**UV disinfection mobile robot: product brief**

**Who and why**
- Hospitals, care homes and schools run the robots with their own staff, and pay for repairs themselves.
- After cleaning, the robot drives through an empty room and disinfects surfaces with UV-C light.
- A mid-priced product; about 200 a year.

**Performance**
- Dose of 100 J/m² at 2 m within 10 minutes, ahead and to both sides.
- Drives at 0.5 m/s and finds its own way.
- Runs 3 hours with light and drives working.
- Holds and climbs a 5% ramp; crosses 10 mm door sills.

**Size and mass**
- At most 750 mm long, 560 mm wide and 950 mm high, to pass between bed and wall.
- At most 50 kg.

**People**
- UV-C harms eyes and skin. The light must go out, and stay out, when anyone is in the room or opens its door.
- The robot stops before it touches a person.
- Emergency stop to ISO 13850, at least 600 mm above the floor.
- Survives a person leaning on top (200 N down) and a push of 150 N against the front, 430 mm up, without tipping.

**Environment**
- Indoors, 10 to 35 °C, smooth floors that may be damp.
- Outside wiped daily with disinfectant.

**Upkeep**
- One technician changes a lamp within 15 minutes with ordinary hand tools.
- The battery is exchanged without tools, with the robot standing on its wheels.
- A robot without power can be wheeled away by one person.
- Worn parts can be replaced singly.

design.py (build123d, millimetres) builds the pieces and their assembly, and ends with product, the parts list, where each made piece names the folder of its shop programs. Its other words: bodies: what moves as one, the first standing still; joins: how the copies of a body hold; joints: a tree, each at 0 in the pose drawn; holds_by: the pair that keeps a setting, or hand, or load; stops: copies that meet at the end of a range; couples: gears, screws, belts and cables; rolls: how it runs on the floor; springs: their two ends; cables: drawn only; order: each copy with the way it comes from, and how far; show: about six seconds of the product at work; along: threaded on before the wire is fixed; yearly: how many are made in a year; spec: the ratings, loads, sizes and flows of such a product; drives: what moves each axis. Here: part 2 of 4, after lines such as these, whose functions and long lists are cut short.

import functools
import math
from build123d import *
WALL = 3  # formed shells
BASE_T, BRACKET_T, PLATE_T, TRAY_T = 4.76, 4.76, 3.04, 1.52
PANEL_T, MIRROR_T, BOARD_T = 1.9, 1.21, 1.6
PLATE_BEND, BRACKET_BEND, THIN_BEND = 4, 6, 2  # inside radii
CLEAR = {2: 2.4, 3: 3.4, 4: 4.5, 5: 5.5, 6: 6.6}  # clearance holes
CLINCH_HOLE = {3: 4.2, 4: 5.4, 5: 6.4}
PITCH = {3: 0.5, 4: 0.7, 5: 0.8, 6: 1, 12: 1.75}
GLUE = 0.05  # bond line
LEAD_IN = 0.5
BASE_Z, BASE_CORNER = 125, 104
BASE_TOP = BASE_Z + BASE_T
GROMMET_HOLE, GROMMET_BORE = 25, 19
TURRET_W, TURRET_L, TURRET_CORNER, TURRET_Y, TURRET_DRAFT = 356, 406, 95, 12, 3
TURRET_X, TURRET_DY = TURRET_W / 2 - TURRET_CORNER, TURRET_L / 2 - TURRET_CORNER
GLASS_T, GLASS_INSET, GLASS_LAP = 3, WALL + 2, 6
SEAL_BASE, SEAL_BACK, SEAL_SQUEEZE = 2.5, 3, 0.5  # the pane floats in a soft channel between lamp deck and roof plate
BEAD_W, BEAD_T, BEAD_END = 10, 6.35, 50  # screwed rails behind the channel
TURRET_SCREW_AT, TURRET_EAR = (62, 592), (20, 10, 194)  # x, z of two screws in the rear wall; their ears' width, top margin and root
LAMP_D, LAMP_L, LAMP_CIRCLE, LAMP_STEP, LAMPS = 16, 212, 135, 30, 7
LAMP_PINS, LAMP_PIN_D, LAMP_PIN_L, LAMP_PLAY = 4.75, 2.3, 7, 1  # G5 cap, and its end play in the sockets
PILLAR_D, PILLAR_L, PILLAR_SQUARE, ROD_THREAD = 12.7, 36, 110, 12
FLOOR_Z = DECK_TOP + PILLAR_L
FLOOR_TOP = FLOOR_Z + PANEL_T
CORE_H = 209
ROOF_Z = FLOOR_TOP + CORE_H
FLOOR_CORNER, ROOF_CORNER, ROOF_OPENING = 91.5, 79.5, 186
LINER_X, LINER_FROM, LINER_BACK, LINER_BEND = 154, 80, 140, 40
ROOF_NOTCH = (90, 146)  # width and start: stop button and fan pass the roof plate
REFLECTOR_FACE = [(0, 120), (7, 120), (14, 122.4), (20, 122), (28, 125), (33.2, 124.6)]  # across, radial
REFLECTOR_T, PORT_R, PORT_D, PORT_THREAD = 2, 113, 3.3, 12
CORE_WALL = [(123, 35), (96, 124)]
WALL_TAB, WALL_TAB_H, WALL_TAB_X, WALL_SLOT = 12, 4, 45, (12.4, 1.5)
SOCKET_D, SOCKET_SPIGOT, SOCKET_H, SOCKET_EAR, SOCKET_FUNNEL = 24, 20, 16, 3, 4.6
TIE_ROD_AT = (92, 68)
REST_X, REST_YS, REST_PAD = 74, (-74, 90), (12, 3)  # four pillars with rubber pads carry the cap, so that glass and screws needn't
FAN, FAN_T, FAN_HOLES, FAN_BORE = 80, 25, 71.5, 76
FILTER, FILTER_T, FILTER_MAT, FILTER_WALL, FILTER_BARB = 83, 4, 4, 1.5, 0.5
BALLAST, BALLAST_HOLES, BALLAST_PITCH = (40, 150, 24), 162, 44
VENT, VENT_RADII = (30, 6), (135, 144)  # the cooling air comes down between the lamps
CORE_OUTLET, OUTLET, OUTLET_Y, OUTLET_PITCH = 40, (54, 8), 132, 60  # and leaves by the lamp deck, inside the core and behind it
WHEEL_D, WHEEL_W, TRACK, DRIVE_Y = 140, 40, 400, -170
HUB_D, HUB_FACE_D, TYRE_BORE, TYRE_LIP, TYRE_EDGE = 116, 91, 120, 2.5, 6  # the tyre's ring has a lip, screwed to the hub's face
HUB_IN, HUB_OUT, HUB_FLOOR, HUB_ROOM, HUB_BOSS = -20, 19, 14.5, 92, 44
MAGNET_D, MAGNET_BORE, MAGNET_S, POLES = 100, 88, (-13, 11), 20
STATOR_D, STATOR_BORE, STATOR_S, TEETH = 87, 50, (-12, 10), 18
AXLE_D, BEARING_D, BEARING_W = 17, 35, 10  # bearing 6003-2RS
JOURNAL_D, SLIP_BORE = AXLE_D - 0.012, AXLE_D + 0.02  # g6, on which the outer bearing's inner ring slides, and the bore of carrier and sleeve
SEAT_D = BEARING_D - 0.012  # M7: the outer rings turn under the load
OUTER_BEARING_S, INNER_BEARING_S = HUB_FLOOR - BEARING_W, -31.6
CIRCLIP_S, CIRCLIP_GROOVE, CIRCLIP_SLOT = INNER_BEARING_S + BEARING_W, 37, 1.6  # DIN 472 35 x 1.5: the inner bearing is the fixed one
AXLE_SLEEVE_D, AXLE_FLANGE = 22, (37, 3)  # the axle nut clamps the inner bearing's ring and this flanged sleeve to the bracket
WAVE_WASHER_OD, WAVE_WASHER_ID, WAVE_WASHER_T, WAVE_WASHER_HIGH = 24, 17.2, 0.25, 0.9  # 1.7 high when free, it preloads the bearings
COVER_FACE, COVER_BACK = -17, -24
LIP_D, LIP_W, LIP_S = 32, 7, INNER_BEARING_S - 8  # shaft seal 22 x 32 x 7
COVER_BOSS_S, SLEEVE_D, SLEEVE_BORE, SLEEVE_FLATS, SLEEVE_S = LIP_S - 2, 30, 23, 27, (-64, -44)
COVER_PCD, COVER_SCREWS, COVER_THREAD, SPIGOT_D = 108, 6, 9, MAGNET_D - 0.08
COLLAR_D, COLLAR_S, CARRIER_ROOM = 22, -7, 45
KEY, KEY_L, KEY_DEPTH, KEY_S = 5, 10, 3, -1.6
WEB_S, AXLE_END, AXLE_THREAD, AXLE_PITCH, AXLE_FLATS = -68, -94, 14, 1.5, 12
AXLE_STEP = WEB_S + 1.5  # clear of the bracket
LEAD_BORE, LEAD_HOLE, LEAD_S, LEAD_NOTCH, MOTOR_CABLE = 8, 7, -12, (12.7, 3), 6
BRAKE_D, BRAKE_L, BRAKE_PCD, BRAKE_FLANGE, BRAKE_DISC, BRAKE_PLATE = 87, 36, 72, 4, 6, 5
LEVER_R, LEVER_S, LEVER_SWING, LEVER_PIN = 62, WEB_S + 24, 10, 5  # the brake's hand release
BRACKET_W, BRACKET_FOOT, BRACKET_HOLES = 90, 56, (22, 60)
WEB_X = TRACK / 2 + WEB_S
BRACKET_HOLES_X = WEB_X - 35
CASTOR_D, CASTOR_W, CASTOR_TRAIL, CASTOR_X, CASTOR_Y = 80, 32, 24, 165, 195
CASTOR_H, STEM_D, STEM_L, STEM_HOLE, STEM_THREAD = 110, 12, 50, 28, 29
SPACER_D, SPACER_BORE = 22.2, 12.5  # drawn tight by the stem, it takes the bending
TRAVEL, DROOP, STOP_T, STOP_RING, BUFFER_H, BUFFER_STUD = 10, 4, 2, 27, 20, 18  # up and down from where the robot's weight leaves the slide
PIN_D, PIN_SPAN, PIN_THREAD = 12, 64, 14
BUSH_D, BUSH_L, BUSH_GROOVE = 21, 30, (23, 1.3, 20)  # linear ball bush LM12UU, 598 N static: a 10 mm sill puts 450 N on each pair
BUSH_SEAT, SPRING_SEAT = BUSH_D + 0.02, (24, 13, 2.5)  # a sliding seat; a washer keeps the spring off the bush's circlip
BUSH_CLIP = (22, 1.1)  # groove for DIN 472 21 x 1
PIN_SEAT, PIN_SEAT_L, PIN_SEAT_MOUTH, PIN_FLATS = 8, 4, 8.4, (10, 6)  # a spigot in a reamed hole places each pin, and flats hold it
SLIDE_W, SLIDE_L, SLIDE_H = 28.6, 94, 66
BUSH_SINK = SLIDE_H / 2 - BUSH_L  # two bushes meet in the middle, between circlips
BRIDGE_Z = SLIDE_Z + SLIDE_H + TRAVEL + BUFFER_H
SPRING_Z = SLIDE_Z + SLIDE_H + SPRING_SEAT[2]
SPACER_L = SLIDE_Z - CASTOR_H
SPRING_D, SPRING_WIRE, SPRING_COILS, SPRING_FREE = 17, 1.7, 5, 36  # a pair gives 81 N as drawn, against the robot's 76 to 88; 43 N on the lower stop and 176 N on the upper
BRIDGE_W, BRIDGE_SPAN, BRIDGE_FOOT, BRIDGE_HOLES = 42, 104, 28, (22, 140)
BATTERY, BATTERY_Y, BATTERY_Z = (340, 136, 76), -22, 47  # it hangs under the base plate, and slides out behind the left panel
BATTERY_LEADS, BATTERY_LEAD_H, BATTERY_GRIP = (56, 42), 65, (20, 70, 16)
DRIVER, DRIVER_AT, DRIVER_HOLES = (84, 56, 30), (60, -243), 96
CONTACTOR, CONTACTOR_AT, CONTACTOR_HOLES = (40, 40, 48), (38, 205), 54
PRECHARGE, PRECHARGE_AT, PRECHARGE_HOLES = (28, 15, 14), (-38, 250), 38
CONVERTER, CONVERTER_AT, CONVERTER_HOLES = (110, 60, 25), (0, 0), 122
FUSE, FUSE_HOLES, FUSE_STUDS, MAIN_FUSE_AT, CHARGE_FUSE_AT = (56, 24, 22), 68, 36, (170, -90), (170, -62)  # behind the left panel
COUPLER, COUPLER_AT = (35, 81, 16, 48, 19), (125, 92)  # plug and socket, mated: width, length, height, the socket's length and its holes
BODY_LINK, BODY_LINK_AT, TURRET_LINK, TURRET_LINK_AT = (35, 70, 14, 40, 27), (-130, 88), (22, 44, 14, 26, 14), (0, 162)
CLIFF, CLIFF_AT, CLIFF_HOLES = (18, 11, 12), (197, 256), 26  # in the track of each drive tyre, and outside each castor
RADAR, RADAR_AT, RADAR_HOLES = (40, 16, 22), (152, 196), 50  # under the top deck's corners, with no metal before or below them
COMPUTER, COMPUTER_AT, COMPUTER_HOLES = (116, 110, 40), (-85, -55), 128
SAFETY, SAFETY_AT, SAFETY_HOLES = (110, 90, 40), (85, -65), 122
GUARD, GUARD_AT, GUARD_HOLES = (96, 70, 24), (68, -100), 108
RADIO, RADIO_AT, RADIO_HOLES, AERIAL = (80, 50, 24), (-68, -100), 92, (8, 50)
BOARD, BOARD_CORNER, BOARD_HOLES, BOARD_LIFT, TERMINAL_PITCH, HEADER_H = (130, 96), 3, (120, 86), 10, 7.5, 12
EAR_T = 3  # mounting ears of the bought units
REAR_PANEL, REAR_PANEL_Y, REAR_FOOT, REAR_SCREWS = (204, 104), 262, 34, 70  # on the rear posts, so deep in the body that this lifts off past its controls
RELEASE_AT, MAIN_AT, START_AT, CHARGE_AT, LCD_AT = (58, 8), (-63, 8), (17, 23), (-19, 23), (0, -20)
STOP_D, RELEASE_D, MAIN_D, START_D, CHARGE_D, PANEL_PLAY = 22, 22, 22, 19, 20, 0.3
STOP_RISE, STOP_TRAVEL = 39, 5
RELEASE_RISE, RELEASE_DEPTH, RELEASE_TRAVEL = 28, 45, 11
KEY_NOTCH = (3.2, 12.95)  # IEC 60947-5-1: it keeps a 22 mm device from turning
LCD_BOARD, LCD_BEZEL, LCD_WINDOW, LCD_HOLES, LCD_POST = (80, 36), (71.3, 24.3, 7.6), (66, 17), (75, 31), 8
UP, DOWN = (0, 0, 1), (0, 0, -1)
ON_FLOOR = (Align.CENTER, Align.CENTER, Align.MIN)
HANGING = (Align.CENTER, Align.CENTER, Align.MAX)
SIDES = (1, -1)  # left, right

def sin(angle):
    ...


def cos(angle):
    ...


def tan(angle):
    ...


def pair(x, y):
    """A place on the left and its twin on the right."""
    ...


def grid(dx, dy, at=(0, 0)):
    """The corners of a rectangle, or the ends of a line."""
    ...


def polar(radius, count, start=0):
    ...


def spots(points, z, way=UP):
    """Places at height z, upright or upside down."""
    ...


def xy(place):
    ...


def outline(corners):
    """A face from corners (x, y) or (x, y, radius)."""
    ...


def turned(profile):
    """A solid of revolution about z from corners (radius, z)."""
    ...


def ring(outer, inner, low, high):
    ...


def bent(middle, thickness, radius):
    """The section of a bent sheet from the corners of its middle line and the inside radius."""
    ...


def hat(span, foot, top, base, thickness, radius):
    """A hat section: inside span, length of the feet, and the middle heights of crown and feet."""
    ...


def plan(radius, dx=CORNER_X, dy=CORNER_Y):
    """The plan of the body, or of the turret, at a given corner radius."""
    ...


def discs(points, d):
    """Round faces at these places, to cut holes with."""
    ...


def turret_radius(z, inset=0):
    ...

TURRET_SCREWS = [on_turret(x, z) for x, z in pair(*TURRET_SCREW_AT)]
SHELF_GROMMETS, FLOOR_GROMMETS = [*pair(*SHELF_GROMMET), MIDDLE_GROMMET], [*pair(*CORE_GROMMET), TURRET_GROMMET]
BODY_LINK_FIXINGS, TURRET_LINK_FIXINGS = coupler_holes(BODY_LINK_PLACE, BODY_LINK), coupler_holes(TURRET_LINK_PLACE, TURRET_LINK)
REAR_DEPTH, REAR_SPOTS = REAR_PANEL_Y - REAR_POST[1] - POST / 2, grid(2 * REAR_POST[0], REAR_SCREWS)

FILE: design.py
def make_rear_panel():
    """A hat section with its face on z = 0; it stays on the frame, with all its leads and both release cables."""
    t = PANEL_T
    with BuildPart() as panel:
        extrude(Plane.XZ * hat(REAR_PANEL[0], REAR_FOOT, -t / 2, t / 2 - REAR_DEPTH, t, THIN_BEND), REAR_PANEL[1] / 2, both=True)
        with BuildSketch():
            for at, d in ((RELEASE_AT, RELEASE_D), (MAIN_AT, MAIN_D), (START_AT, START_D), (CHARGE_AT, CHARGE_D)):
                add(discs([at], d + PANEL_PLAY))
            with Locations(RELEASE_AT, MAIN_AT):
                Rectangle(*KEY_NOTCH, align=(Align.CENTER, Align.MIN))
            with Locations(LCD_AT):
                RectangleRounded(*LCD_WINDOW, 2)
            add(discs(grid(*LCD_HOLES, LCD_AT), CLEAR[2]) + discs(REAR_SPOTS, CLEAR[4]))
        extrude(amount=-REAR_DEPTH, mode=Mode.SUBTRACT)
    return panel.part


# ======================================================================= hub motor, about its axle
DRIVES = [Rot(0, 0, turn) * Location((TRACK / 2, s * DRIVE_Y, WHEEL_D / 2), (0, 90, 0)) for s, turn in zip(SIDES, (0, 180))]  # z outward, x down
COVER_SPOTS = polar(COVER_PCD / 2, COVER_SCREWS)
BRAKE_SPOTS = polar(BRAKE_PCD / 2, 3)
AXLE_PROFILE = [(AXLE_THREAD / 2 - 1, AXLE_END), (AXLE_THREAD / 2, AXLE_END + 1), (AXLE_THREAD / 2, AXLE_STEP), (JOURNAL_D / 2 - 0.4, AXLE_STEP), (JOURNAL_D / 2, AXLE_STEP + 1.2),
                (JOURNAL_D / 2, CIRCLIP_S), (COLLAR_D / 2, CIRCLIP_S), (COLLAR_D / 2, COLLAR_S), (JOURNAL_D / 2, COLLAR_S), (JOURNAL_D / 2, HUB_FLOOR - LEAD_IN),
                (JOURNAL_D / 2 - LEAD_IN, HUB_FLOOR)]
AXLE_SLEEVE_OUTSIDE = [(AXLE_SLEEVE_D / 2 - LEAD_IN, INNER_BEARING_S), (AXLE_SLEEVE_D / 2, INNER_BEARING_S - 1.5), (AXLE_SLEEVE_D / 2, WEB_S + AXLE_FLANGE[1]),
                       (AXLE_FLANGE[0] / 2, WEB_S + AXLE_FLANGE[1]), (AXLE_FLANGE[0] / 2, WEB_S)]
AXLE_SLEEVE_INSIDE = [(SLIP_BORE / 2 + 0.3, INNER_BEARING_S), (SLIP_BORE / 2, INNER_BEARING_S - 0.3), (SLIP_BORE / 2, WEB_S)]
HUB_OUTSIDE = [(HUB_D / 2 - LEAD_IN, HUB_IN), (HUB_D / 2, HUB_IN + LEAD_IN), (HUB_D / 2, WHEEL_W / 2 - TYRE_LIP - 1), (HUB_D / 2 - 1, WHEEL_W / 2 - TYRE_LIP),
               (HUB_FACE_D / 2 - 0.5, WHEEL_W / 2 - TYRE_LIP), (HUB_FACE_D / 2 - 2, HUB_OUT)]
HUB_INSIDE = [(MAGNET_D / 2 + LEAD_IN, HUB_IN), (MAGNET_D / 2, HUB_IN + LEAD_IN), (MAGNET_D / 2, OUTER_BEARING_S), (SEAT_D / 2 + LEAD_IN, OUTER_BEARING_S),
              (SEAT_D / 2, OUTER_BEARING_S + LEAD_IN), (SEAT_D / 2, HUB_FLOOR), (BEARING_D / 2 - 2.5, HUB_FLOOR), (BEARING_D / 2 - 2.5, HUB_FLOOR + 1.5)]
COVER_OUTSIDE = [(SLEEVE_D / 2 - 1, SLEEVE_S[0]), (SLEEVE_D / 2, SLEEVE_S[0] + 1), (SLEEVE_D / 2, COVER_BOSS_S), (HUB_BOSS / 2 - 1, COVER_BOSS_S),
                 (HUB_BOSS / 2, COVER_BOSS_S + 1), (HUB_BOSS / 2, COVER_BACK), (HUB_D / 2 - LEAD_IN, COVER_BACK), (HUB_D / 2, COVER_BACK + LEAD_IN), (HUB_D / 2, HUB_IN),
                 (SPIGOT_D / 2, HUB_IN), (SPIGOT_D / 2, COVER_FACE - LEAD_IN), (SPIGOT_D / 2 - LEAD_IN, COVER_FACE)]
COVER_INSIDE = [(SEAT_D / 2 + LEAD_IN, COVER_FACE), (SEAT_D / 2, COVER_FACE - LEAD_IN), (SEAT_D / 2, INNER_BEARING_S), (LIP_D / 2 + 0.3, INNER_BEARING_S),
                (LIP_D / 2, INNER_BEARING_S - 0.8), (LIP_D / 2, LIP_S), (SLEEVE_BORE / 2, LIP_S), (SLEEVE_BORE / 2, SLEEVE_S[0])]
CARRIER_END, CARRIER_NOSE, CARRIER_SEAT = STATOR_S[0] - 2, OUTER_BEARING_S - WAVE_WASHER_HIGH, STATOR_BORE / 2 - 0.025
CARRIER_OUTSIDE = [(STATOR_BORE / 2 + 2, CARRIER_END), (STATOR_BORE / 2 + 2, STATOR_S[0]), (CARRIER_SEAT, STATOR_S[0]), (CARRIER_SEAT, CARRIER_NOSE - 1 - LEAD_IN),
                   (CARRIER_SEAT - LEAD_IN, CARRIER_NOSE - 1), (WAVE_WASHER_OD / 2, CARRIER_NOSE - 1), (WAVE_WASHER_OD / 2, CARRIER_NOSE)]
CARRIER_INSIDE = [(CARRIER_ROOM / 2, CARRIER_END), (CARRIER_ROOM / 2, COLLAR_S), (SLIP_BORE / 2 + LEAD_IN, COLLAR_S), (SLIP_BORE / 2, COLLAR_S + LEAD_IN), (SLIP_BORE / 2, CARRIER_NOSE)]
KEYWAY_TO = AXLE_D / 2 - KEY_DEPTH + KEY + 0.3


def flats(across, low, high):
    """What two flats take off a shaft."""
    return [Pos(0, s * (across / 2 + 5), low) * Box(40, 10, high - low, align=ON_FLOOR, mode=Mode.PRIVATE) for s in SIDES]


def key_shape():
    with BuildPart(mode=Mode.PRIVATE) as key:
        with BuildSketch(Plane.YZ.offset(AXLE_D / 2 - KEY_DEPTH)):
            with Locations((0, KEY_S)):
                SlotOverall(KEY_L, KEY, rotation=90)
        extrude(amount=KEY)
    return key.part


def make_axle():
    with BuildPart() as axle:
        r = LEAD_BORE / 2  # the leads leave through the bore
        add(turned([(r, AXLE_END + LEAD_IN), (r + LEAD_IN, AXLE_END), *AXLE_PROFILE, (r + LEAD_IN, HUB_FLOOR), (r, HUB_FLOOR - LEAD_IN)]))
        with Locations(Location((0, 0, LEAD_S), (0, 90, 0))):
            Cylinder(LEAD_HOLE / 2, COLLAR_D, align=ON_FLOOR, mode=Mode.SUBTRACT)
        add(flats(AXLE_FLATS, AXLE_END, AXLE_STEP), mode=Mode.SUBTRACT)
        add(key_shape(), mode=Mode.SUBTRACT)
    return axle.part


def make_axle_sleeve():
    """Its flange carries the wheel's moment into the bracket, and the shaft seal runs on it."""
    with BuildPart() as sleeve:
        add(turned(AXLE_SLEEVE_OUTSIDE + AXLE_SLEEVE_INSIDE[::-1]))
    return sleeve.part


def make_axle_bush():
    """It shuts the axle's bore round the cable, and grips the cable."""
    with BuildPart() as bush:
        add(ring(LEAD_BORE, MOTOR_CABLE, 0, 8))
        add(ring(LEAD_BORE + 3, MOTOR_CABLE, -2, 0))
    return bush.part


def make_lead_sleeve():
    """It lines the axle's cross hole."""
    with BuildPart() as sleeve:
        add(ring(LEAD_HOLE, MOTOR_CABLE, 1.5, COLLAR_D / 2 + 1))
    return sleeve.part


def make_key():
    return key_shape()


def make_stator_carrier():
    with BuildPart() as carrier:
        add(turned(CARRIER_OUTSIDE + CARRIER_INSIDE[::-1]))
        Box(KEYWAY_TO, KEY, 40, align=(Align.MIN, Align.CENTER, Align.CENTER), mode=Mode.SUBTRACT)
        with Locations((0, 0, CARRIER_END)):  # the leads pass here, clear of the encoder ring
            Box(STATOR_BORE, *LEAD_NOTCH, align=(Align.MIN, Align.CENTER, Align.MIN), mode=Mode.SUBTRACT)
    return carrier.part


def make_hub():
    with BuildPart() as hub:
        add(turned([*HUB_OUTSIDE, (0, HUB_OUT), (0, HUB_INSIDE[-1][1]), *HUB_INSIDE[::-1]]))
        add(ring(MAGNET_D, HUB_BOSS, OUTER_BEARING_S, MAGNET_S[1]), mode=Mode.SUBTRACT)
        add(ring(HUB_ROOM, HUB_BOSS, MAGNET_S[1], HUB_FLOOR), mode=Mode.SUBTRACT)
        with Locations(*spots(COVER_SPOTS, HUB_IN), *spots(COVER_SPOTS, WHEEL_W / 2 - TYRE_LIP, DOWN)):  # for the cover and the tyre's ring
            add(tapped_hole(3, COVER_THREAD), mode=Mode.SUBTRACT)
    return hub.part


def tapped_hole(d, depth):
    """A blind tapped hole from z = 0 upward, with its drilled end."""
    r, bottom = (d - PITCH[d]) / 2, depth + 3 * PITCH[d]
    return turned([(0, 0), (d / 2, 0), (d / 2, depth), (r, depth), (r, bottom), (0, bottom + r / tan(59))])


def make_hub_cover():
    with BuildPart() as cover:
        add(turned(COVER_OUTSIDE + COVER_INSIDE))
        add(ring(CIRCLIP_GROOVE, LIP_D, CIRCLIP_S, CIRCLIP_S + CIRCLIP_SLOT), mode=Mode.SUBTRACT)
        add(flats(SLEEVE_FLATS, *SLEEVE_S), mode=Mode.SUBTRACT)  # they drive the brake disc
        extrude(Pos(0, 0, COVER_BACK) * Sketch(discs(COVER_SPOTS, CLEAR[3])), HUB_IN - COVER_BACK, mode=Mode.SUBTRACT)
    return cover.part


def make_tyre():
    r, w, bore = WHEEL_D / 2, WHEEL_W / 2, TYRE_BORE / 2 + 0.02
    with BuildPart() as tyre:
        add(turned([(bore, -w), (r - TYRE_EDGE, -w), (r, TYRE_EDGE + 1 - w, 10), (r, w - TYRE_EDGE - 1, 10), (r - TYRE_EDGE, w), (bore, w)]))
    return tyre.part


def make_tyre_ring():
    """The tyre is bonded to it, and comes off the hub with it."""
    w, face, bore, inner = WHEEL_W / 2, WHEEL_W / 2 - TYRE_LIP, HUB_D / 2 + 0.02, HUB_FACE_D / 2 + 0.5
    with BuildPart() as tyre_ring:
        add(turned([(bore, -w), (TYRE_BORE / 2, -w), (TYRE_BORE / 2, w), (inner, w), (inner, face), (bore, face)]))
        extrude(Pos(0, 0, face) * Sketch(discs(COVER_SPOTS, CLEAR[3])), TYRE_LIP, mode=Mode.SUBTRACT)
    return tyre_ring.part


TOOTH_W, TOOTH_ROOT, TOOTH_SHOE = 5, 29, 41


def make_stator():
    with BuildPart() as stator:
        with BuildSketch(Plane.XY.offset(STATOR_S[0])):
            Circle(STATOR_D / 2)
            Circle(TOOTH_SHOE, mode=Mode.SUBTRACT)
            with PolarLocations(STATOR_D / 2, TEETH, 180 / TEETH):
                Rectangle(10, 2, mode=Mode.SUBTRACT)
            Circle(TOOTH_ROOT)
            with PolarLocations((TOOTH_ROOT + TOOTH_SHOE) / 2, TEETH):
                Rectangle(TOOTH_SHOE - TOOTH_ROOT + 2, TOOTH_W)
            Circle(STATOR_BORE / 2, mode=Mode.SUBTRACT)
        extrude(amount=STATOR_S[1] - STATOR_S[0])
    return stator.part


def make_windings():
    low, high = STATOR_S
    with BuildPart() as windings:
        with Locations((0, 0, (low + high) / 2)):
            with PolarLocations((TOOTH_ROOT + TOOTH_SHOE) / 2, TEETH):
                Box(TOOTH_SHOE - TOOTH_ROOT - 1, TOOTH_W + 5, high - low + 6)
                Box(TOOTH_SHOE - TOOTH_ROOT, TOOTH_W, high - low, mode=Mode.SUBTRACT)
        add(ring(2 * TOOTH_ROOT + 6, 2 * TOOTH_ROOT - 2, low - 3.5, low - 1))  # the coils' connecting ring, with the Hall sensors
    return windings.part


def make_magnet_ring():
    with BuildPart() as magnets:
        add(ring(MAGNET_D - GLUE, MAGNET_BORE, *MAGNET_S))
        with PolarLocations(MAGNET_BORE / 2, POLES):
            Box(6, 2, 60, mode=Mode.SUBTRACT)
    return magnets.part


def make_encoder_ring():
    with BuildPart() as scale_ring:
        add(ring(CARRIER_ROOM + 1, BEARING_D + 1.5, COVER_FACE, COVER_FACE + 1.5))
    return scale_ring.part


def make_encoder_reader():
    with BuildPart() as reader:
        with Locations((-17, 0, COLLAR_S)):
            Box(8, 14, COLLAR_S - COVER_FACE - 2.2, align=HANGING)
    return reader.part


def make_bearing_inner():
    with BuildPart() as inner:
        add(turned([(AXLE_D / 2, 0, 0.3), (11.4, 0), (11.4, BEARING_W), (AXLE_D / 2, BEARING_W, 0.3)]))
    return inner.part


def make_bearing_outer():
    with BuildPart() as outer:
        add(turned([(11.5, 0.3), (14.6, 0.3), (14.6, 0), (BEARING_D / 2, 0, 0.3), (BEARING_D / 2, BEARING_W, 0.3), (14.6, BEARING_W), (14.6, BEARING_W - 0.3), (11.5, BEARING_W - 0.3)]))
    return outer.part


def bore_circlip(outer, thick, wide, lug, hole, gap):
    """A bore circlip as it lies in its groove."""
    reach, across = outer - lug + hole, gap / 2 + hole
    turn = math.degrees(math.asin(across / reach))
    with BuildPart() as circlip:
        with BuildSketch():
            Circle(outer + wide)
            with Locations((0, -0.2 * wide)):  # the ring thins toward its lugs
                Circle(outer - 0.8 * wide, mode=Mode.SUBTRACT)
            with Locations(Rot(0, 0, turn) * Pos(-gap / 4, -outer)):
                Rectangle(2 * hole + gap / 2, 2 * lug)
            mirror(about=Plane.YZ)
            Circle(outer, mode=Mode.INTERSECT)
            Rectangle(gap, 2 * outer, align=(Align.CENTER, Align.MAX), mode=Mode.SUBTRACT)
            add(discs(pair(across, -reach * cos(turn)), hole), mode=Mode.SUBTRACT)
        extrude(amount=thick)
    return circlip.part


def make_circlip():
    return bore_circlip(CIRCLIP_GROOVE / 2, 1.5, 3.4, 5.4, 2.5, 6.8)


def make_bush_circlip():
    return bore_circlip(BUSH_CLIP[0] / 2, 1, 2.4, 4.2, 2, 4)


def wave_washer_helper(radius):
    turns = [math.radians(10 * i) for i in range(36)]
    wave = (WAVE_WASHER_HIGH - WAVE_WASHER_T) / 2
    return Edge.make_spline([(radius * math.cos(a), radius * math.sin(a), wave + wave * math.cos(3 * a)) for a in turns], periodic=True)


def make_wave_washer_washer():
    with BuildPart() as washer:
        sheet = Face.make_surface_from_curves(wave_washer_helper(WAVE_WASHER_ID / 2), wave_washer_helper(WAVE_WASHER_OD / 2))  # the waved underside
        extrude(sheet, amount=WAVE_WASHER_T, dir=(0, 0, 1))
    return washer.part


def make_shaft_seal():
    r, out = AXLE_SLEEVE_D / 2, LIP_D / 2
    with BuildPart() as seal:
        add(turned([(r + 1.5, 0), (out - 0.4, 0), (out, 0.7), (out, LIP_W), (out - 1.7, LIP_W), (out - 1.7, 2), (r + 2.2, 2), (r + 2.5, 6.6), (r + 1.6, 6.6), (r, 5), (r + 1.4, 2)]))
    return seal.part


BRAKE_AIR, BRAKE_HUB, BRAKE_RECESS, YOKE_D = 0.15, 36, 11, (98, 92)
BRAKE_COIL_Z = BRAKE_FLANGE + BRAKE_DISC + BRAKE_PLATE + 2 * BRAKE_AIR


def make_brake_body():
    with BuildPart() as brake:
        add(ring(BRAKE_D, BRAKE_HUB + 2, 0, BRAKE_FLANGE))
        add(turned([(BRAKE_HUB / 2 + 1, BRAKE_COIL_Z), (BRAKE_D / 2, BRAKE_COIL_Z), (BRAKE_D / 2, BRAKE_L, 1), (HUB_BOSS / 2 + 1, BRAKE_L), (HUB_BOSS / 2 + 1, BRAKE_L - BRAKE_RECESS),
                    (BRAKE_HUB / 2 + 1, BRAKE_L - BRAKE_RECESS)]))
        extrude(discs(BRAKE_SPOTS, 8), BRAKE_COIL_Z + 1)
        extrude(discs(BRAKE_SPOTS, 4.3), BRAKE_L, mode=Mode.SUBTRACT)
        with Locations(*[Location((s * (BRAKE_D / 2 - 1), 0, LEVER_S - WEB_S), (0, 90 * s, 0)) for s in SIDES]):  # the hand release's pivots
            Cylinder(LEVER_PIN / 2, (YOKE_D[0] - BRAKE_D) / 2 + 2, align=ON_FLOOR)
    return brake.part


def make_brake_lever():
    """The yoke of the hand release. It swings about x, and draws the armature plate off the disc."""
    with BuildPart() as lever:
        add(ring(*YOKE_D, -5, 5))
        split(bisect_by=Plane((0, -LEVER_PIN, 0), z_dir=(0, 1, 0)))
        with BuildSketch():
            with Locations((0, YOKE_D[1] / 2)):
                RectangleRounded(14, LEVER_R + 6 - YOKE_D[1] / 2, 2, align=(Align.CENTER, Align.MIN))
            add(discs([(0, LEVER_R)], 3), mode=Mode.SUBTRACT)
        extrude(amount=2, both=True)
        with Locations(Rot(0, 90, 0)):
            Cylinder(LEVER_PIN / 2 + 0.1, 2 * YOKE_D[0], mode=Mode.SUBTRACT)
    return lever.part


ADJUSTER_THREAD, ADJUSTER_L, SHEATH_D, WIRE_D = 10, 16, 5, 1.5


def make_release_adjuster():
    """A hollow screw M6 with its lock nut on z = 0; the release cable's sheath stands in its head."""
    lock_nut = make_nut(6, 10, 3.2)
    with BuildPart() as adjuster:
        add(turned([(1.1, -ADJUSTER_THREAD), (3, -ADJUSTER_THREAD), (3, 6), (4, 6), (4, ADJUSTER_L), (SHEATH_D / 2 + 0.1, ADJUSTER_L), (SHEATH_D / 2 + 0.1, 8), (1.1, 8)]))
        add(lock_nut)
    return adjuster.part


def make_brake_plate():
    with BuildPart() as plate:
        add(ring(BRAKE_D - 1, BRAKE_HUB + 2, BRAKE_COIL_Z - BRAKE_PLATE, BRAKE_COIL_Z))
        extrude(discs(BRAKE_SPOTS, 8.4), BRAKE_L, mode=Mode.SUBTRACT)
    return plate.part


def make_brake_disc():
    low = BRAKE_FLANGE + BRAKE_AIR
    with BuildPart() as disc:
        add(ring(BRAKE_PCD - 10, SLEEVE_D + 0.06, low, low + BRAKE_DISC))
        with BuildSketch(Plane.XY.offset(low)):
            Circle(BRAKE_HUB / 2)
            with BuildSketch(mode=Mode.SUBTRACT):
                Circle(SLEEVE_D / 2 + 0.03)
                Rectangle(BRAKE_HUB, SLEEVE_FLATS + 0.06, mode=Mode.INTERSECT)
        extrude(amount=18)
    return disc.part


BRACKET_RISE = BASE_Z - WHEEL_D / 2
BRACKET_FOOT_SPOTS = [(y, x - WEB_X) for x, y in grid(*BRACKET_HOLES, (BRACKET_HOLES_X, 0))]  # y, z


def make_drive_bracket():
    """The web lies below z = 0 with the axle at the origin; the foot is toward -x."""
    t = BRACKET_T
    with BuildPart() as bracket:
        extrude(Plane.XZ * bent([(BRACKET_W / 2 + 1, -t / 2), (t / 2 - BRACKET_RISE, -t / 2), (t / 2 - BRACKET_RISE, -BRACKET_FOOT)], t, BRACKET_BEND), BRACKET_W / 2, both=True)
        corner = BRACKET_W / 2 - 5
        extrude(outline([(-2 * BRACKET_RISE, -BRACKET_W / 2), (BRACKET_W / 2, -BRACKET_W / 2, corner), (BRACKET_W / 2, BRACKET_W / 2, corner), (-2 * BRACKET_RISE, BRACKET_W / 2)]),
                -2 * BRACKET_FOOT, mode=Mode.INTERSECT)
        with BuildSketch():  # an ear for the release cable on either side, so that one bracket serves left and right
            SlotCenterToCenter(2 * LEVER_R, 16, rotation=90)
        extrude(amount=-t)
        with BuildSketch():
            Circle(AXLE_THREAD / 2 + 0.1)
            Rectangle(2 * AXLE_THREAD, AXLE_FLATS + 0.2, mode=Mode.INTERSECT)
            add(discs(BRAKE_SPOTS, 4) + discs(grid(0, 2 * LEVER_R), 6))
        extrude(amount=-t, mode=Mode.SUBTRACT)
        extrude(Plane.YZ.offset(-BRACKET_RISE) * Sketch(discs(BRACKET_FOOT_SPOTS, CLEAR[5])), t, mode=Mode.SUBTRACT)
    return bracket.part


# ======================================================================= sprung castors
def make_castor_slide():
    """It runs on four ball bushes, since the wheel pushes far below them and plain ones would jam."""
    with BuildPart() as slide:
        with BuildSketch():
            Rectangle(SLIDE_W, SLIDE_L)
            add(discs(grid(0, PIN_SPAN), BUSH_SEAT), mode=Mode.SUBTRACT)
        extrude(amount=SLIDE_H)
        chamfer([e for e in slide.edges().filter_by(GeomType.CIRCLE) if e.is_closed], LEAD_IN)
        with Locations(*spots(grid(0, PIN_SPAN), BUSH_SINK, DOWN), *spots(grid(0, PIN_SPAN), SLIDE_H - BUSH_SINK)):  # for the circlips
            add(ring(BUSH_CLIP[0], BUSH_D - 1, 0, BUSH_CLIP[1]), mode=Mode.SUBTRACT)
        add(tapped_hole(STEM_D, STEM_THREAD), mode=Mode.SUBTRACT)
    return slide.part


def make_stem_spacer():
    with BuildPart() as spacer:
        add(ring(SPACER_D, SPACER_BORE, 0, SPACER_L))
        chamfer(spacer.edges().filter_by(GeomType.CIRCLE), LEAD_IN)
    return spacer.part


PIN_L, PIN_FIT, PIN_SPIGOT = BRIDGE_Z - BASE_TOP, PIN_D - 0.01, PIN_SEAT - 0.02  # h6 under the balls

PIN_PROFILE = [(PIN_SPIGOT / 2 - 0.3, -PIN_SEAT_L), (PIN_SPIGOT / 2, 0.3 - PIN_SEAT_L), (PIN_SPIGOT / 2, 0), (PIN_FIT / 2, 0), (PIN_FIT / 2, PIN_L - LEAD_IN), (PIN_FIT / 2 - LEAD_IN, PIN_L)]


def rod(d, length, thread, depth):
    """A round bar with broken edges and a tapped hole in each end."""
    with BuildPart() as bar:
        Cylinder(d / 2, length, align=ON_FLOOR)
        chamfer(bar.edges().filter_by(GeomType.CIRCLE), LEAD_IN)
        with Locations(Location(), Location((0, 0, length), (180, 0, 0))):
            add(tapped_hole(thread, depth), mode=Mode.SUBTRACT)
    return bar.part


def make_guide_pin():
    with BuildPart() as pin:
        add(turned([(0, -PIN_SEAT_L), *PIN_PROFILE, (0, PIN_L)]))
        add(flats(PIN_FLATS[0], PIN_L - PIN_FLATS[1], PIN_L), mode=Mode.SUBTRACT)
        with Locations(*spots([(0, 0)], -PIN_SEAT_L), *spots([(0, 0)], PIN_L, DOWN)):
            add(tapped_hole(5, PIN_THREAD), mode=Mode.SUBTRACT)
    return pin.part


def make_castor_bridge():
    """Its holes over the guide pins are wide, so that it can't splay them."""
    t = PLATE_T
    with BuildPart() as bridge:
        extrude(Plane.YZ * hat(BRIDGE_SPAN, BRIDGE_FOOT, PIN_L + t / 2, t / 2, t, PLATE_BEND), BRIDGE_W / 2, both=True)
        extrude(discs(grid(*BRIDGE_HOLES), CLEAR[5]) + discs([(0, 0), *grid(0, PIN_SPAN)], CLEAR[6]), 2 * PIN_L, mode=Mode.SUBTRACT)
    return bridge.part


def make_castor_spring():
    with BuildPart() as spring:
        add(ring(SPRING_D, SPRING_D - 2 * SPRING_WIRE, 0, BRIDGE_Z - SPRING_Z))
    return spring.part


def make_rebound_stop():
    with BuildPart() as stop:
        add(ring(STOP_RING, PIN_D + 0.2, 0, STOP_T))
    return stop.part


def make_bush():
    span, groove, root = BUSH_GROOVE
    with BuildPart() as bush:
        Cylinder(BUSH_D / 2, BUSH_L, align=ON_FLOOR)
        chamfer(bush.edges().filter_by(GeomType.CIRCLE), 0.02 * BUSH_D)
        with Locations(*[(0, 0, (BUSH_L + s * (span - groove)) / 2) for s in SIDES]):
            add(ring(BUSH_D + 1, root, -groove / 2, groove / 2), mode=Mode.SUBTRACT)
        with Locations((0, 0, 0), (0, 0, BUSH_L)):  # the end seals lie a little inside the sleeve
            Cylinder(0.3 * BUSH_D + 0.2 * PIN_D, 0.06 * BUSH_D, mode=Mode.SUBTRACT)
        Cylinder(PIN_D / 2 + 0.02, BUSH_L, align=ON_FLOOR, mode=Mode.SUBTRACT)
    return bush.part


def make_buffer():
    with BuildPart() as buffer:
        Cylinder(10, BUFFER_H, align=HANGING)
        Cylinder(3, BUFFER_STUD, align=ON_FLOOR)
    return buffer.part


FORK_T, FORK_GAP, CASTOR_HEAD, CASTOR_AXLE, STEM_HEX = 2.5, 36, 46, 8, (22, 6)


def make_castor_stem():
    with BuildPart() as stem:
        with Locations((0, 0, -STEM_HEX[1])):
            add(turned([(0, -12), (8.5, -12), (8.5, -9.9), (6, -9.9), (6, -7), (CASTOR_HEAD / 2, -7), (CASTOR_HEAD / 2, 0, 3), (0, 0)]))
        with BuildSketch():
            RegularPolygon(STEM_HEX[0] / 2, 6, major_radius=False)
        extrude(amount=-STEM_HEX[1])
        add(turned([(0, 0), (STEM_D / 2, 0), (STEM_D / 2, STEM_L - 1), (STEM_D / 2 - 1, STEM_L), (0, STEM_L)]))
    return stem.part


def make_castor_fork():
    top, axle = -STEM_HEX[1] - 7.2, CASTOR_D / 2 - CASTOR_H
    with BuildPart() as fork:
        with BuildSketch(Plane.XY.offset(top)):
            Circle(CASTOR_HEAD / 2)
            Rectangle(FORK_GAP + 2 * FORK_T, 32)
            Circle(6.1, mode=Mode.SUBTRACT)
        extrude(amount=-FORK_T)
        for s in SIDES:
            with BuildSketch(Plane.YZ.offset(s * (FORK_GAP + FORK_T) / 2)):
                add(outline([(-16, top), (-16, top - 8), (CASTOR_TRAIL - 4, axle - 10, 8), (CASTOR_TRAIL + 13, axle - 10, 8), (16, top)]))
            extrude(amount=FORK_T / 2, both=True)
        with Locations(Location((0, CASTOR_TRAIL, axle), (0, 90, 0))):
            Cylinder(CASTOR_AXLE / 2, FORK_GAP + 2 * FORK_T)
            with Locations((0, 0, FORK_GAP / 2 + FORK_T), (0, 0, -FORK_GAP / 2 - FORK_T)):
                Cylinder(6, FORK_T * 1.6)
    return fork.part


def make_castor_wheel():
    r, w = CASTOR_D / 2, CASTOR_W / 2
    half = [(CASTOR_AXLE / 2 + 0.1, FORK_GAP / 2 - 0.2), (9, FORK_GAP / 2 - 0.2), (9, w - 2), (r - 17, w - 2), (r - 16, w), (r - 5, w), (r, w - 7, 10)]
    with BuildPart() as wheel:
        add(turned(half + [(c[0], -c[1], *c[2:]) for c in half[::-1]]))
    return wheel.part


# ======================================================================= lamp unit, about the turret's axis
HEAD = Pos(0, TURRET_Y)
RESTS = [at for y in REST_YS for at in pair(REST_X, y)]
LAMP_TURNS = [(k - (LAMPS - 1) / 2) * LAMP_STEP for k in range(LAMPS)]
LAMP_Z = FLOOR_TOP - (LAMP_L + LAMP_PLAY - CORE_H) / 2
BALLAST_PLACES = [Location(((k - 1.5) * BALLAST_PITCH, CORE_WALL[1][1] - MIRROR_T / 2, CORE_H / 2), (90, 0, 0)) for k in range(4)]
BALLAST_FIXINGS = [place * Pos(x, y) for place in BALLAST_PLACES for x, y in grid(0, BALLAST_HOLES)]
CORE_SLANT = math.degrees(math.atan2(CORE_WALL[1][1] - CORE_WALL[0][1], CORE_WALL[1][0] - CORE_WALL[0][0]))
CORE_TABS = [Location((s * WALL_TAB_X, CORE_WALL[1][1])) for s in SIDES] + [
    Location((s * (0.75 * CORE_WALL[0][0] + 0.25 * CORE_WALL[1][0]), 0.75 * CORE_WALL[0][1] + 0.25 * CORE_WALL[1][1], 0), (0, 0, s * CORE_SLANT)) for s in SIDES]
LINER_TABS = [Location((s * WALL_TAB_X, LINER_BACK)) for s in SIDES] + [Location((s * LINER_X, LINER_FROM + WALL_TAB, 0), (0, 0, 90)) for s in SIDES]
SILL_BEAD_R, HEAD_BEAD_R = (turret_radius(z, GLASS_INSET + GLASS_T + SEAL_BACK) for z in (FLOOR_TOP + BEAD_T, ROOF_Z))


def on_lamp_circle(radius):
    return [(radius * sin(turn), -radius * cos(turn)) for turn in LAMP_TURNS]


def bead_spots(radius):
    x, y = TURRET_X + radius - BEAD_W / 2, TURRET_DY + radius - BEAD_W / 2
    return pair(x, BEAD_END - BEAD_W) + pair(x, -TURRET_DY) + pair(TURRET_X, -y)


def bead(radius):
    """A rail behind the pane's edge, along the front and both sides."""
    with BuildPart() as rail:
        with BuildSketch():
            add(plan(radius, TURRET_X, TURRET_DY))
            add(plan(radius - BEAD_W, TURRET_X, TURRET_DY), mode=Mode.SUBTRACT)
            with Locations((0, BEAD_END)):
                Rectangle(TURRET_W, TURRET_L, align=(Align.CENTER, Align.MIN), mode=Mode.SUBTRACT)
            add(discs(bead_spots(radius), 4), mode=Mode.SUBTRACT)
        extrude(amount=BEAD_T)
    return rail.part


def make_sill_bead():
    return bead(SILL_BEAD_R)


def make_head_bead():
    return bead(HEAD_BEAD_R)


def lamp_plate(corner, bead_radius):
    """What the lamp deck and the roof plate share: outline, sockets, screws and slots."""
    with BuildSketch(mode=Mode.PRIVATE) as face:
        add(plan(corner, TURRET_X, TURRET_DY))
        for points, d in ((on_lamp_circle(LAMP_CIRCLE), SOCKET_SPIGOT + 0.3), (on_lamp_circle(PORT_R) + bead_spots(bead_radius), CLEAR[4]), (pair(*TIE_ROD_AT), CLEAR[6])):
            add(discs(points, d), mode=Mode.SUBTRACT)
        with Locations(*CORE_TABS, *LINER_TABS):
            Rectangle(*WALL_SLOT, mode=Mode.SUBTRACT)
    return face.sketch


def make_lamp_deck():
    """Two ears lean against the turret's rear wall and take its screws."""
    t, (width, margin, root), (ear_x, ear_z) = PANEL_T, TURRET_EAR, TURRET_SCREW_AT
    foot, top = ((TURRET_DY + turret_radius(FLOOR_Z + z, (WALL + t / 2) / cos(TURRET_DRAFT)), z) for z in (t / 2, ear_z + margin - FLOOR_Z))
    with BuildPart() as deck:
        with BuildSketch():
            add(lamp_plate(FLOOR_CORNER, SILL_BEAD_R))
            for points, d in (([(0, 0)], CORE_OUTLET), ([xy(place) for place in TURRET_LINK_FIXINGS], CLINCH_HOLE[3]), (grid(PILLAR_SQUARE, PILLAR_SQUARE), CLEAR[6]), (FLOOR_GROMMETS, GROMMET_HOLE)):
                add(discs(points, d), mode=Mode.SUBTRACT)
            with Locations((0, OUTLET_Y)), GridLocations(OUTLET_PITCH, 0, 3, 1):
                SlotOverall(*OUTLET, mode=Mode.SUBTRACT)
            with Locations(*pair(ear_x, root)):  # reliefs beside the ears
                Rectangle(width + 3 * t, width, align=(Align.CENTER, Align.MIN), mode=Mode.SUBTRACT)
        extrude(amount=t)
        for s in SIDES:
            extrude(Plane.YZ.offset(s * ear_x) * bent([(root - t, t / 2), foot, top], t, THIN_BEND), width / 2, both=True)
        with Locations(*[Pos(0, 0, -FLOOR_Z) * place * Pos(0, 0, -WALL) for place in TURRET_SCREWS]):
            Cylinder(CLINCH_HOLE[4] / 2, 4 * t, mode=Mode.SUBTRACT)
    return deck.part


def make_roof_plate():
    with BuildPart() as roof:
        with BuildSketch():
            add(lamp_plate(ROOF_CORNER, HEAD_BEAD_R))
            with Locations((0, ROOF_NOTCH[1])):
                RectangleRounded(ROOF_NOTCH[0], TURRET_L, 5, align=(Align.CENTER, Align.MIN), mode=Mode.SUBTRACT)
            Circle(ROOF_OPENING / 2, mode=Mode.SUBTRACT)
            add(discs(RESTS, CLEAR[6]), mode=Mode.SUBTRACT)
            with Locations(*[Rot(0, 0, turn + LAMP_STEP / 2) * Pos(0, -radius) for turn in LAMP_TURNS[:-1] for radius in VENT_RADII]):
                SlotOverall(*VENT, mode=Mode.SUBTRACT)
        extrude(amount=PANEL_T)
    return roof.part


def reflector_section():
    """A fluted trough behind one lamp, with a screw port on its back."""
    face = REFLECTOR_FACE[1:]
    back = [(x - REFLECTOR_T * x / y, y - REFLECTOR_T) for x, y in face[::-1]]
    half = [*face, *back, (4.2, back[-1][1] - 2), (4.2, PORT_R - 2), (2, PORT_R - 4.2)]
    return [(x, -y) for x, y in half] + [(-x, -y) for x, y in half[::-1]]


def make_reflector():
    with BuildPart() as reflector:
        extrude(outline(reflector_section()), CORE_H)
        with Locations((0, -PORT_R, 0)):
            Cylinder(PORT_D / 2, CORE_H, align=ON_FLOOR, mode=Mode.SUBTRACT)
            with Locations((0, 0, PORT_THREAD / 2), (0, 0, CORE_H - PORT_THREAD / 2)):
                Cylinder(2, PORT_THREAD, mode=Mode.SUBTRACT)
    return reflector.part


def tabbed_wall(middle, radius, tabs):
    with BuildPart(mode=Mode.PRIVATE) as wall:
        extrude(bent(middle, MIRROR_T, radius), CORE_H, dir=UP)
        with Locations(*[Pos(0, 0, CORE_H / 2) * tab for tab in tabs]):
            Box(WALL_TAB, MIRROR_T, CORE_H + 2 * WALL_TAB_H)
    return wall.part


def make_core_wall():
    with BuildPart() as wall:
        add(tabbed_wall([*CORE_WALL, *((-x, y) for x, y in CORE_WALL[::-1])], THIN_BEND, CORE_TABS))
        with Locations(*BALLAST_FIXINGS):
            Cylinder(CLINCH_HOLE[3] / 2, 4 * MIRROR_T, mode=Mode.SUBTRACT)
    return wall.part


def make_liner():
    return tabbed_wall([(LINER_X, LINER_FROM), (LINER_X, LINER_BACK), (-LINER_X, LINER_BACK), (-LINER_X, LINER_FROM)], LINER_BEND, LINER_TABS)


def make_pillar():
    return rod(PILLAR_D, PILLAR_L, 6, ROD_THREAD)


def make_tie_rod():
    return rod(PILLAR_D, CORE_H, 6, ROD_THREAD)


def make_cap_pad():
    with BuildPart() as pad:
        Cylinder(REST_PAD[0] / 2, REST_PAD[1], align=HANGING)
    return pad.part


def make_lamp():
    cap = 10
    with BuildPart() as lamp:
        add(turned([(0, 0), (LAMP_D / 2 - 0.5, 0), (LAMP_D / 2 - 0.5, cap), (LAMP_D / 2, cap + 2), (LAMP_D / 2, LAMP_L - cap - 2), (LAMP_D / 2 - 0.5, LAMP_L - cap), (LAMP_D / 2 - 0.5, LAMP_L), (0, LAMP_L)]))
        extrude(Pos(0, 0, -LAMP_PIN_L) * Sketch(discs(grid(LAMP_PINS, 0), LAMP_PIN_D)), LAMP_L + 2 * LAMP_PIN_L)
    return lamp.part


def make_lamp_socket():
    """A push-on G5 socket; its spigot passes through the plate below z = 0, and its ear points to the core."""
    seat = (LAMP_L + LAMP_PLAY - CORE_H) / 2 - PANEL_T
    with BuildPart() as socket:
        Cylinder(SOCKET_D / 2, SOCKET_H, align=ON_FLOOR)
        Cylinder(SOCKET_SPIGOT / 2, PANEL_T, align=HANGING)
        with BuildSketch():
            SlotCenterPoint((0, (LAMP_CIRCLE - PORT_R) / 2), (0, LAMP_CIRCLE - PORT_R), 11)
            add(discs([(0, LAMP_CIRCLE - PORT_R)], CLEAR[4]), mode=Mode.SUBTRACT)
        extrude(amount=SOCKET_EAR)
        with Locations((0, 0, seat)):
            Cylinder(LAMP_D / 2 + 0.2, 10, align=HANGING, mode=Mode.SUBTRACT)
            with GridLocations(LAMP_PINS, 0, 2, 1):  # funnels for the pins
                Cone(SOCKET_FUNNEL / 2, LAMP_PIN_D / 2, 2, align=ON_FLOOR, mode=Mode.SUBTRACT)
        with Locations((0, 0, -PANEL_T)):  # lead-in for the cap
            Cone(LAMP_D / 2 + 1.2, LAMP_D / 2, 1.2, align=ON_FLOOR, mode=Mode.SUBTRACT)
        extrude(discs(grid(LAMP_PINS, 0), LAMP_PIN_D), seat + LAMP_PIN_L + 0.5, mode=Mode.SUBTRACT)
    return socket.part


def make_fan():
    with BuildPart() as fan:
        with BuildSketch():
            RectangleRounded(FAN, FAN, 4)
            Circle(FAN_BORE / 2, mode=Mode.SUBTRACT)
            add(discs(grid(FAN_HOLES, FAN_HOLES), CLEAR[4]), mode=Mode.SUBTRACT)
        extrude(amount=FAN_T)
        Cylinder(17, FAN_T - 2, align=ON_FLOOR)
        Box(FAN - 2, 3, 2.5, align=ON_FLOOR)
        Box(3, FAN - 2, 2.5, align=ON_FLOOR)
        with PolarLocations(26, 7):
            with Locations(Location((0, 0, 13), (45, 0, 0))):
                Box(21, 18, 1.2)
    return fan.part


def grille(size):
    with BuildSketch(mode=Mode.PRIVATE) as face:
        RectangleRounded(size, size, 4)
        with GridLocations(0, 7, 1, 9):
            SlotOverall(62, 5.5, mode=Mode.SUBTRACT)
    return face.sketch


def make_fan_filter():
    """The guard stays screwed to the fan; the cover's barbs catch under its rim."""
    with BuildPart() as guard:
        extrude(grille(FILTER - 2 * FILTER_WALL), FILTER_T / 2)
        extrude(Pos(0, 0, FILTER_T / 2) * grille(FILTER), FILTER_T / 2)
        with Locations(*spots(grid(FAN_HOLES, FAN_HOLES), FILTER_T / 2)):
            Cylinder(CLEAR[4] / 2, FILTER_T, mode=Mode.SUBTRACT)
            Cylinder(4.1, FILTER_T, align=ON_FLOOR, mode=Mode.SUBTRACT)
    return guard.part


def make_filter_mat():
    with BuildPart() as mat:
        with BuildSketch(Plane.XY.offset(FILTER_T)):
            RectangleRounded(FILTER - 1, FILTER - 1, 4)
        extrude(amount=FILTER_MAT)
    return mat.part


def make_filter_cover():
    """It snaps on, and is pulled off by hand."""
    inside, top, catch = FILTER / 2 + 0.1, FILTER_T + FILTER_MAT, FILTER_T / 2 - 0.05
    with BuildPart() as cover:
        extrude(Pos(0, 0, top) * grille(2 * (inside + FILTER_WALL)), FILTER_WALL)
        with BuildSketch(Plane.XY.offset(0.5)):
            RectangleRounded(2 * (inside + FILTER_WALL), 2 * (inside + FILTER_WALL), 4)
            RectangleRounded(2 * inside, 2 * inside, 4 - FILTER_WALL, mode=Mode.SUBTRACT)
        extrude(amount=top - 0.5)
        for s in SIDES:
            extrude(Plane.XZ * outline([(s * inside, 0.5), (s * (FILTER / 2 - FILTER_BARB), catch), (s * inside, catch)]), 8, both=True)
    return cover.part


# ======================================================================= bought electrics, all
def eared_box(size, holes, screw, turn=0):
    """A case on z = 0 with two mounting ears."""
    with BuildPart(mode=Mode.PRIVATE) as case:
        with BuildSketch():
            RectangleRounded(size[0], size[1], 2)
        extrude(amount=size[2])
        with BuildSketch():
            RectangleRounded(holes + 3 * screw, min(size[0], size[1], 30) - 1, 2, rotation=turn)
            add(discs(polar(holes / 2, 2, turn), CLEAR[screw]), mode=Mode.SUBTRACT)
        extrude(amount=EAR_T)
    return case.part


def make_battery():
    with BuildPart() as battery:
        Box(*BATTERY, align=ON_FLOOR)
        fillet(battery.edges(), 4)
        with Locations((BATTERY[0] / 2, -BATTERY_GRIP[0], BATTERY[2] - BATTERY_GRIP[2])):  # a grip to draw it out by
            Box(*BATTERY_GRIP, align=(Align.MAX, Align.CENTER, Align.CENTER), mode=Mode.SUBTRACT)
    return battery.part


def coupler_socket(width, length, height, socket, holes):
    with BuildPart() as half:
        with BuildSketch(Plane((0, (socket - length) / 2))):
            RectangleRounded(width, socket, 2)
            add(discs(grid(holes, 0), CLEAR[3]), mode=Mode.SUBTRACT)
        extrude(amount=height)
    return half.part


def coupler_plug(width, length, height, socket, _):
    """What stands out of the socket."""
    with BuildPart() as half:
        with BuildSketch(Plane((0, socket / 2))):
            RectangleRounded(width, length - socket, 2)
        extrude(amount=height)
    return half.part


def make_battery_socket():
    return coupler_socket(*COUPLER)


def make_battery_plug():
    return coupler_plug(*COUPLER)


def make_body_socket():
    return coupler_socket(*BODY_LINK)


def make_body_plug():
    return coupler_plug(*BODY_LINK)


def make_turret_socket():
    return coupler_socket(*TURRET_LINK)


def make_turret_plug():
    return coupler_plug(*TURRET_LINK)


def make_motor_driver():
    with BuildPart() as driver:
        add(eared_box(DRIVER, DRIVER_HOLES, 4))
        with Locations((0, 0, DRIVER[2])):
            with GridLocations(8, 0, 9, 1):
                Box(4, DRIVER[1], 6, align=HANGING, mode=Mode.SUBTRACT)
        with Locations((0, DRIVER[1] / 2 + 3, 14)):  # plug-in terminals
            Box(DRIVER[0] - 10, 8, 12)
    return driver.part


def make_contactor():
    with BuildPart() as contactor:
        add(eared_box(CONTACTOR, CONTACTOR_HOLES, 4))
        with Locations(*spots(grid(0, 22), CONTACTOR[2])):
            Cylinder(5, 10, align=ON_FLOOR)
    return contactor.part


def make_fuse_holder():
    with BuildPart() as holder:
        add(eared_box(FUSE, FUSE_HOLES, 4))
        with Locations(*spots(grid(FUSE_STUDS, 0), FUSE[2])):
            Cylinder(5, 10, align=ON_FLOOR)
    return holder.part


def make_computer():
    with BuildPart() as computer:
        add(eared_box(COMPUTER, COMPUTER_HOLES, 4))
        with Locations((0, 0, COMPUTER[2])):
            with GridLocations(8, 0, 13, 1):
                Box(4, COMPUTER[1], 8, align=HANGING, mode=Mode.SUBTRACT)
    return computer.part


def make_safety_relay():
    return eared_box(SAFETY, SAFETY_HOLES, 4)


def make_lamp_guard():
    return eared_box(GUARD, GUARD_HOLES, 4)


def make_converter():
    return eared_box(CONVERTER, CONVERTER_HOLES, 4)


def make_precharge_resistor():
    return eared_box(PRECHARGE, PRECHARGE_HOLES, 3)


def make_radio_receiver():
    with BuildPart() as receiver:
        add(eared_box(RADIO, RADIO_HOLES, 4))
        with Locations((RADIO[0] / 2 - AERIAL[0], 0, RADIO[2])):
            Cylinder(AERIAL[0] / 2, AERIAL[1], align=ON_FLOOR)
    return receiver.part


def make_cliff_sensor():
    with BuildPart() as sensor:
        add(eared_box(CLIFF, CLIFF_HOLES, 3))
        with Locations(*spots(grid(8, 0), CLIFF[2])):
            Cylinder(2.5, 1.5, align=HANGING, mode=Mode.SUBTRACT)
    return sensor.part


def make_presence_sensor():
    return eared_box(RADAR, RADAR_HOLES, 3)


def make_ballast():
    return eared_box(BALLAST, BALLAST_HOLES, 3, 90)


def circuit_board():
    with BuildPart() as board:
        with BuildSketch():
            RectangleRounded(*BOARD, BOARD_CORNER)
            add(discs(grid(*BOARD_HOLES), 3.2), mode=Mode.SUBTRACT)
        extrude(amount=BOARD_T)
    return board.part


def make_power_board():
    return circuit_board()


def make_control_board():
    return circuit_board()


def panel_device(d, collar, rise, depth):
    """A collar on the panel's face at z = 0, with a threaded barrel behind it."""
    return turned([(0, -depth), (d / 2, -depth), (d / 2, 0), (collar / 2, 0), (collar / 2, rise, min(rise / 2, 1.2)), (0, rise)])


def key_lug():
    return Box(KEY_NOTCH[0] - PANEL_PLAY, KEY_NOTCH[1] - PANEL_PLAY, 1.5, align=(Align.CENTER, Align.MIN, Align.MAX), mode=Mode.PRIVATE)


def make_stop_button():
    with BuildPart() as button:
        add([panel_device(STOP_D, 29.5, 11, 13), key_lug()])
        with Locations((0, 0, 11)):
            Cylinder(9.1, 4 + STOP_TRAVEL, align=HANGING, mode=Mode.SUBTRACT)
    return button.part


def make_stop_head():
    with BuildPart() as head:
        add(turned([(0, 7), (9, 7), (9, 20), (20, 20, 1.5), (20, STOP_RISE, 9), (0, STOP_RISE)]))
    return head.part


def make_stop_contacts():
    with BuildPart() as contacts:
        with Locations((0, 0, -13)):
            Box(29.5, 29.5, 6, align=HANGING)
            with GridLocations(10, 0, 2, 1):
                Box(9.7, 38, 34, align=HANGING)
    return contacts.part


def make_release_housing():
    with BuildPart() as housing:
        add([panel_device(RELEASE_D, 29.5, 4, RELEASE_DEPTH), key_lug()])
        Cylinder(4.1, RELEASE_DEPTH, mode=Mode.SUBTRACT)
    return housing.part


def make_release_handle():
    with BuildPart() as handle:
        with Locations((0, 0, RELEASE_RISE - 5)):
            Cylinder(4, RELEASE_RISE - 5 + RELEASE_DEPTH / 2, align=HANGING)
            Cylinder(5, 50, rotation=(0, 90, 0))
        fillet(handle.faces().filter_by(Axis.X).edges(), 3)
    return handle.part


def make_main_switch_knob():
    with BuildPart() as knob:
        add([panel_device(MAIN_D, 38, 8, 13), key_lug()])
        with BuildSketch(Plane.XY.offset(8)):
            SlotOverall(36, 10, rotation=90)
        extrude(amount=16)
    return knob.part


def make_main_switch_body():
    with BuildPart() as body:
        with BuildSketch(Plane.XY.offset(-13)):
            RectangleRounded(42, 42, 5)
        extrude(amount=-38)
    return body.part


def make_start_button():
    with BuildPart() as button:
        add(panel_device(START_D, 22, 2, 30))
        add(ring(16, 14.5, 1.5, 2), mode=Mode.SUBTRACT)
    return button.part


def make_charge_socket():
    """Its contacts lie at the bottom of three holes in the insulator."""
    with BuildPart() as socket:
        add(panel_device(CHARGE_D, 24, 7, 14))
        with Locations((0, 0, 7)):
            Cylinder(8, 3, align=HANGING, mode=Mode.SUBTRACT)
            with PolarLocations(4, 3, 90):
                Cylinder(1.3, 12, align=HANGING, mode=Mode.SUBTRACT)
    return socket.part


def make_display():
    with BuildPart() as display:
        with BuildSketch():
            Rectangle(*LCD_BOARD)
            add(discs(grid(*LCD_HOLES), 2.5), mode=Mode.SUBTRACT)
        extrude(amount=-BOARD_T)
        Box(*LCD_BEZEL, align=ON_FLOOR)
        with Locations((-11, 7, -BOARD_T)):  # I2C backpack
            Box(42, 19, 8.9, align=HANGING)
    return display.part


# ======================================================================= standard parts
CAP_HEAD = {2: (3.8, 1.5), 3: (5.5, 2.5), 4: (7, 3), 5: (8.5, 4), 6: (10, 5)}  # head, key
BUTTON_HEAD = {3: (5.7, 1.65, 2), 4: (7.6, 2.2, 2.5), 5: (9.5, 2.75, 3), 6: (10.5, 3.3, 4)}  # head, height, key
BUTTON_FLANGE = {4: (9.4, 0.8), 5: (11.8, 1)}  # ISO 7380-2: diameter, thickness
CLINCH_BODY = {3: (6.3, 1.5), 4: (7.9, 2), 5: (8.7, 2)}


def socket_screw(d, length, head, key):
    with BuildPart() as screw:
        add(turned([(0, -length), (d / 2 - 0.4, -length), (d / 2, 0.4 - length), (d / 2, 0), *head, (0, head[-1][1])]))
        with BuildSketch(Plane.XY.offset(head[-1][1])):
            RegularPolygon(key / 2, 6, major_radius=False)
        extrude(amount=-0.55 * head[-1][1], mode=Mode.SUBTRACT)
    return screw.part


@functools.cache
def make_cap_screw(d, length):
    head, key = CAP_HEAD[d]
    return socket_screw(d, length, [(head / 2, 0), (head / 2, 0.9 * d), (head / 2 - 0.1 * d, d)], key)


@functools.cache
def make_button_screw(d, length):
    head, high, key = BUTTON_HEAD[d]
    return socket_screw(d, length, [(head / 2, 0), (head / 2, 0.15 * high), (0.44 * head, 0.5 * high), (0.65 * key, high)], key)


@functools.cache
def make_flange_screw(d, length):
    """A button head screw with a flange, which spans a slot or a wide hole."""
    (head, high, key), (flange, t) = BUTTON_HEAD[d], BUTTON_FLANGE[d]
    return socket_screw(d, length, [(flange / 2, 0), (flange / 2, t), (0.45 * head, t), (0.65 * key, high)], key)


def make_thumb_screw():
    d, length, collar, head, disc, high = 5, 10, 10, 20, 4, 11.5
    with BuildPart() as screw:
        add(turned([(0, -length), (d / 2 - 0.4, -length), (d / 2, 0.4 - length), (d / 2, 0), (collar / 2, 0), (collar / 2, high - disc),
                    (head / 2, high - disc, 0.5), (head / 2, high, 0.5), (0, high)]))
    return screw.part


@functools.cache
def make_nut(d, across, height):
    with BuildPart() as nut:
        with BuildSketch():
            RegularPolygon(across / 2, 6, major_radius=False)
            Circle(d / 2, mode=Mode.SUBTRACT)
        extrude(amount=height)
    return nut.part


@functools.cache
def make_lock_nut(d, across, height, overall):
    with BuildPart() as nut:
        add([make_nut(d, across, height), ring(0.94 * across, d, height, overall)])
    return nut.part


@functools.cache
def make_tube(outer, inner, low, high):
    """Washers, inserts, clinch standoffs and ring nuts."""
    with BuildPart() as tube:
        add(ring(outer, inner, low, high))
    return tube.part


@functools.cache
def make_clinch_nut(d):
    with BuildPart() as nut:
        add(ring(CLINCH_BODY[d][0], d, 0, CLINCH_BODY[d][1]))
        add(ring(CLINCH_HOLE[d], d, -0.9, 0))
    return nut.part


def make_slot_nut():
    """It lies in a post's slot below z = 0, along y."""
    half = [(2.9, -0.4), (2.9, -1.8), (5.2, -1.8), (5.2, -3.2), (3, -5.4)]
    with BuildPart() as nut:
        extrude(Plane.XZ * outline(half + [(-x, z) for x, z in half[::-1]]), 8, both=True)
        Cylinder(2, 20, mode=Mode.SUBTRACT)
    return nut.part


@functools.cache
def make_grommet(panel):
    r, bore = GROMMET_HOLE / 2, GROMMET_BORE / 2
    with BuildPart() as grommet:
        add(turned([(bore, -3, 0.8), (r - 1, -3), (r + 0.7, -0.8), (r + 0.7, 0), (r, 0), (r, panel), (r + 2, panel), (r + 2, panel + 2, 0.8), (bore, panel + 2, 0.8)]))
    return grommet.part
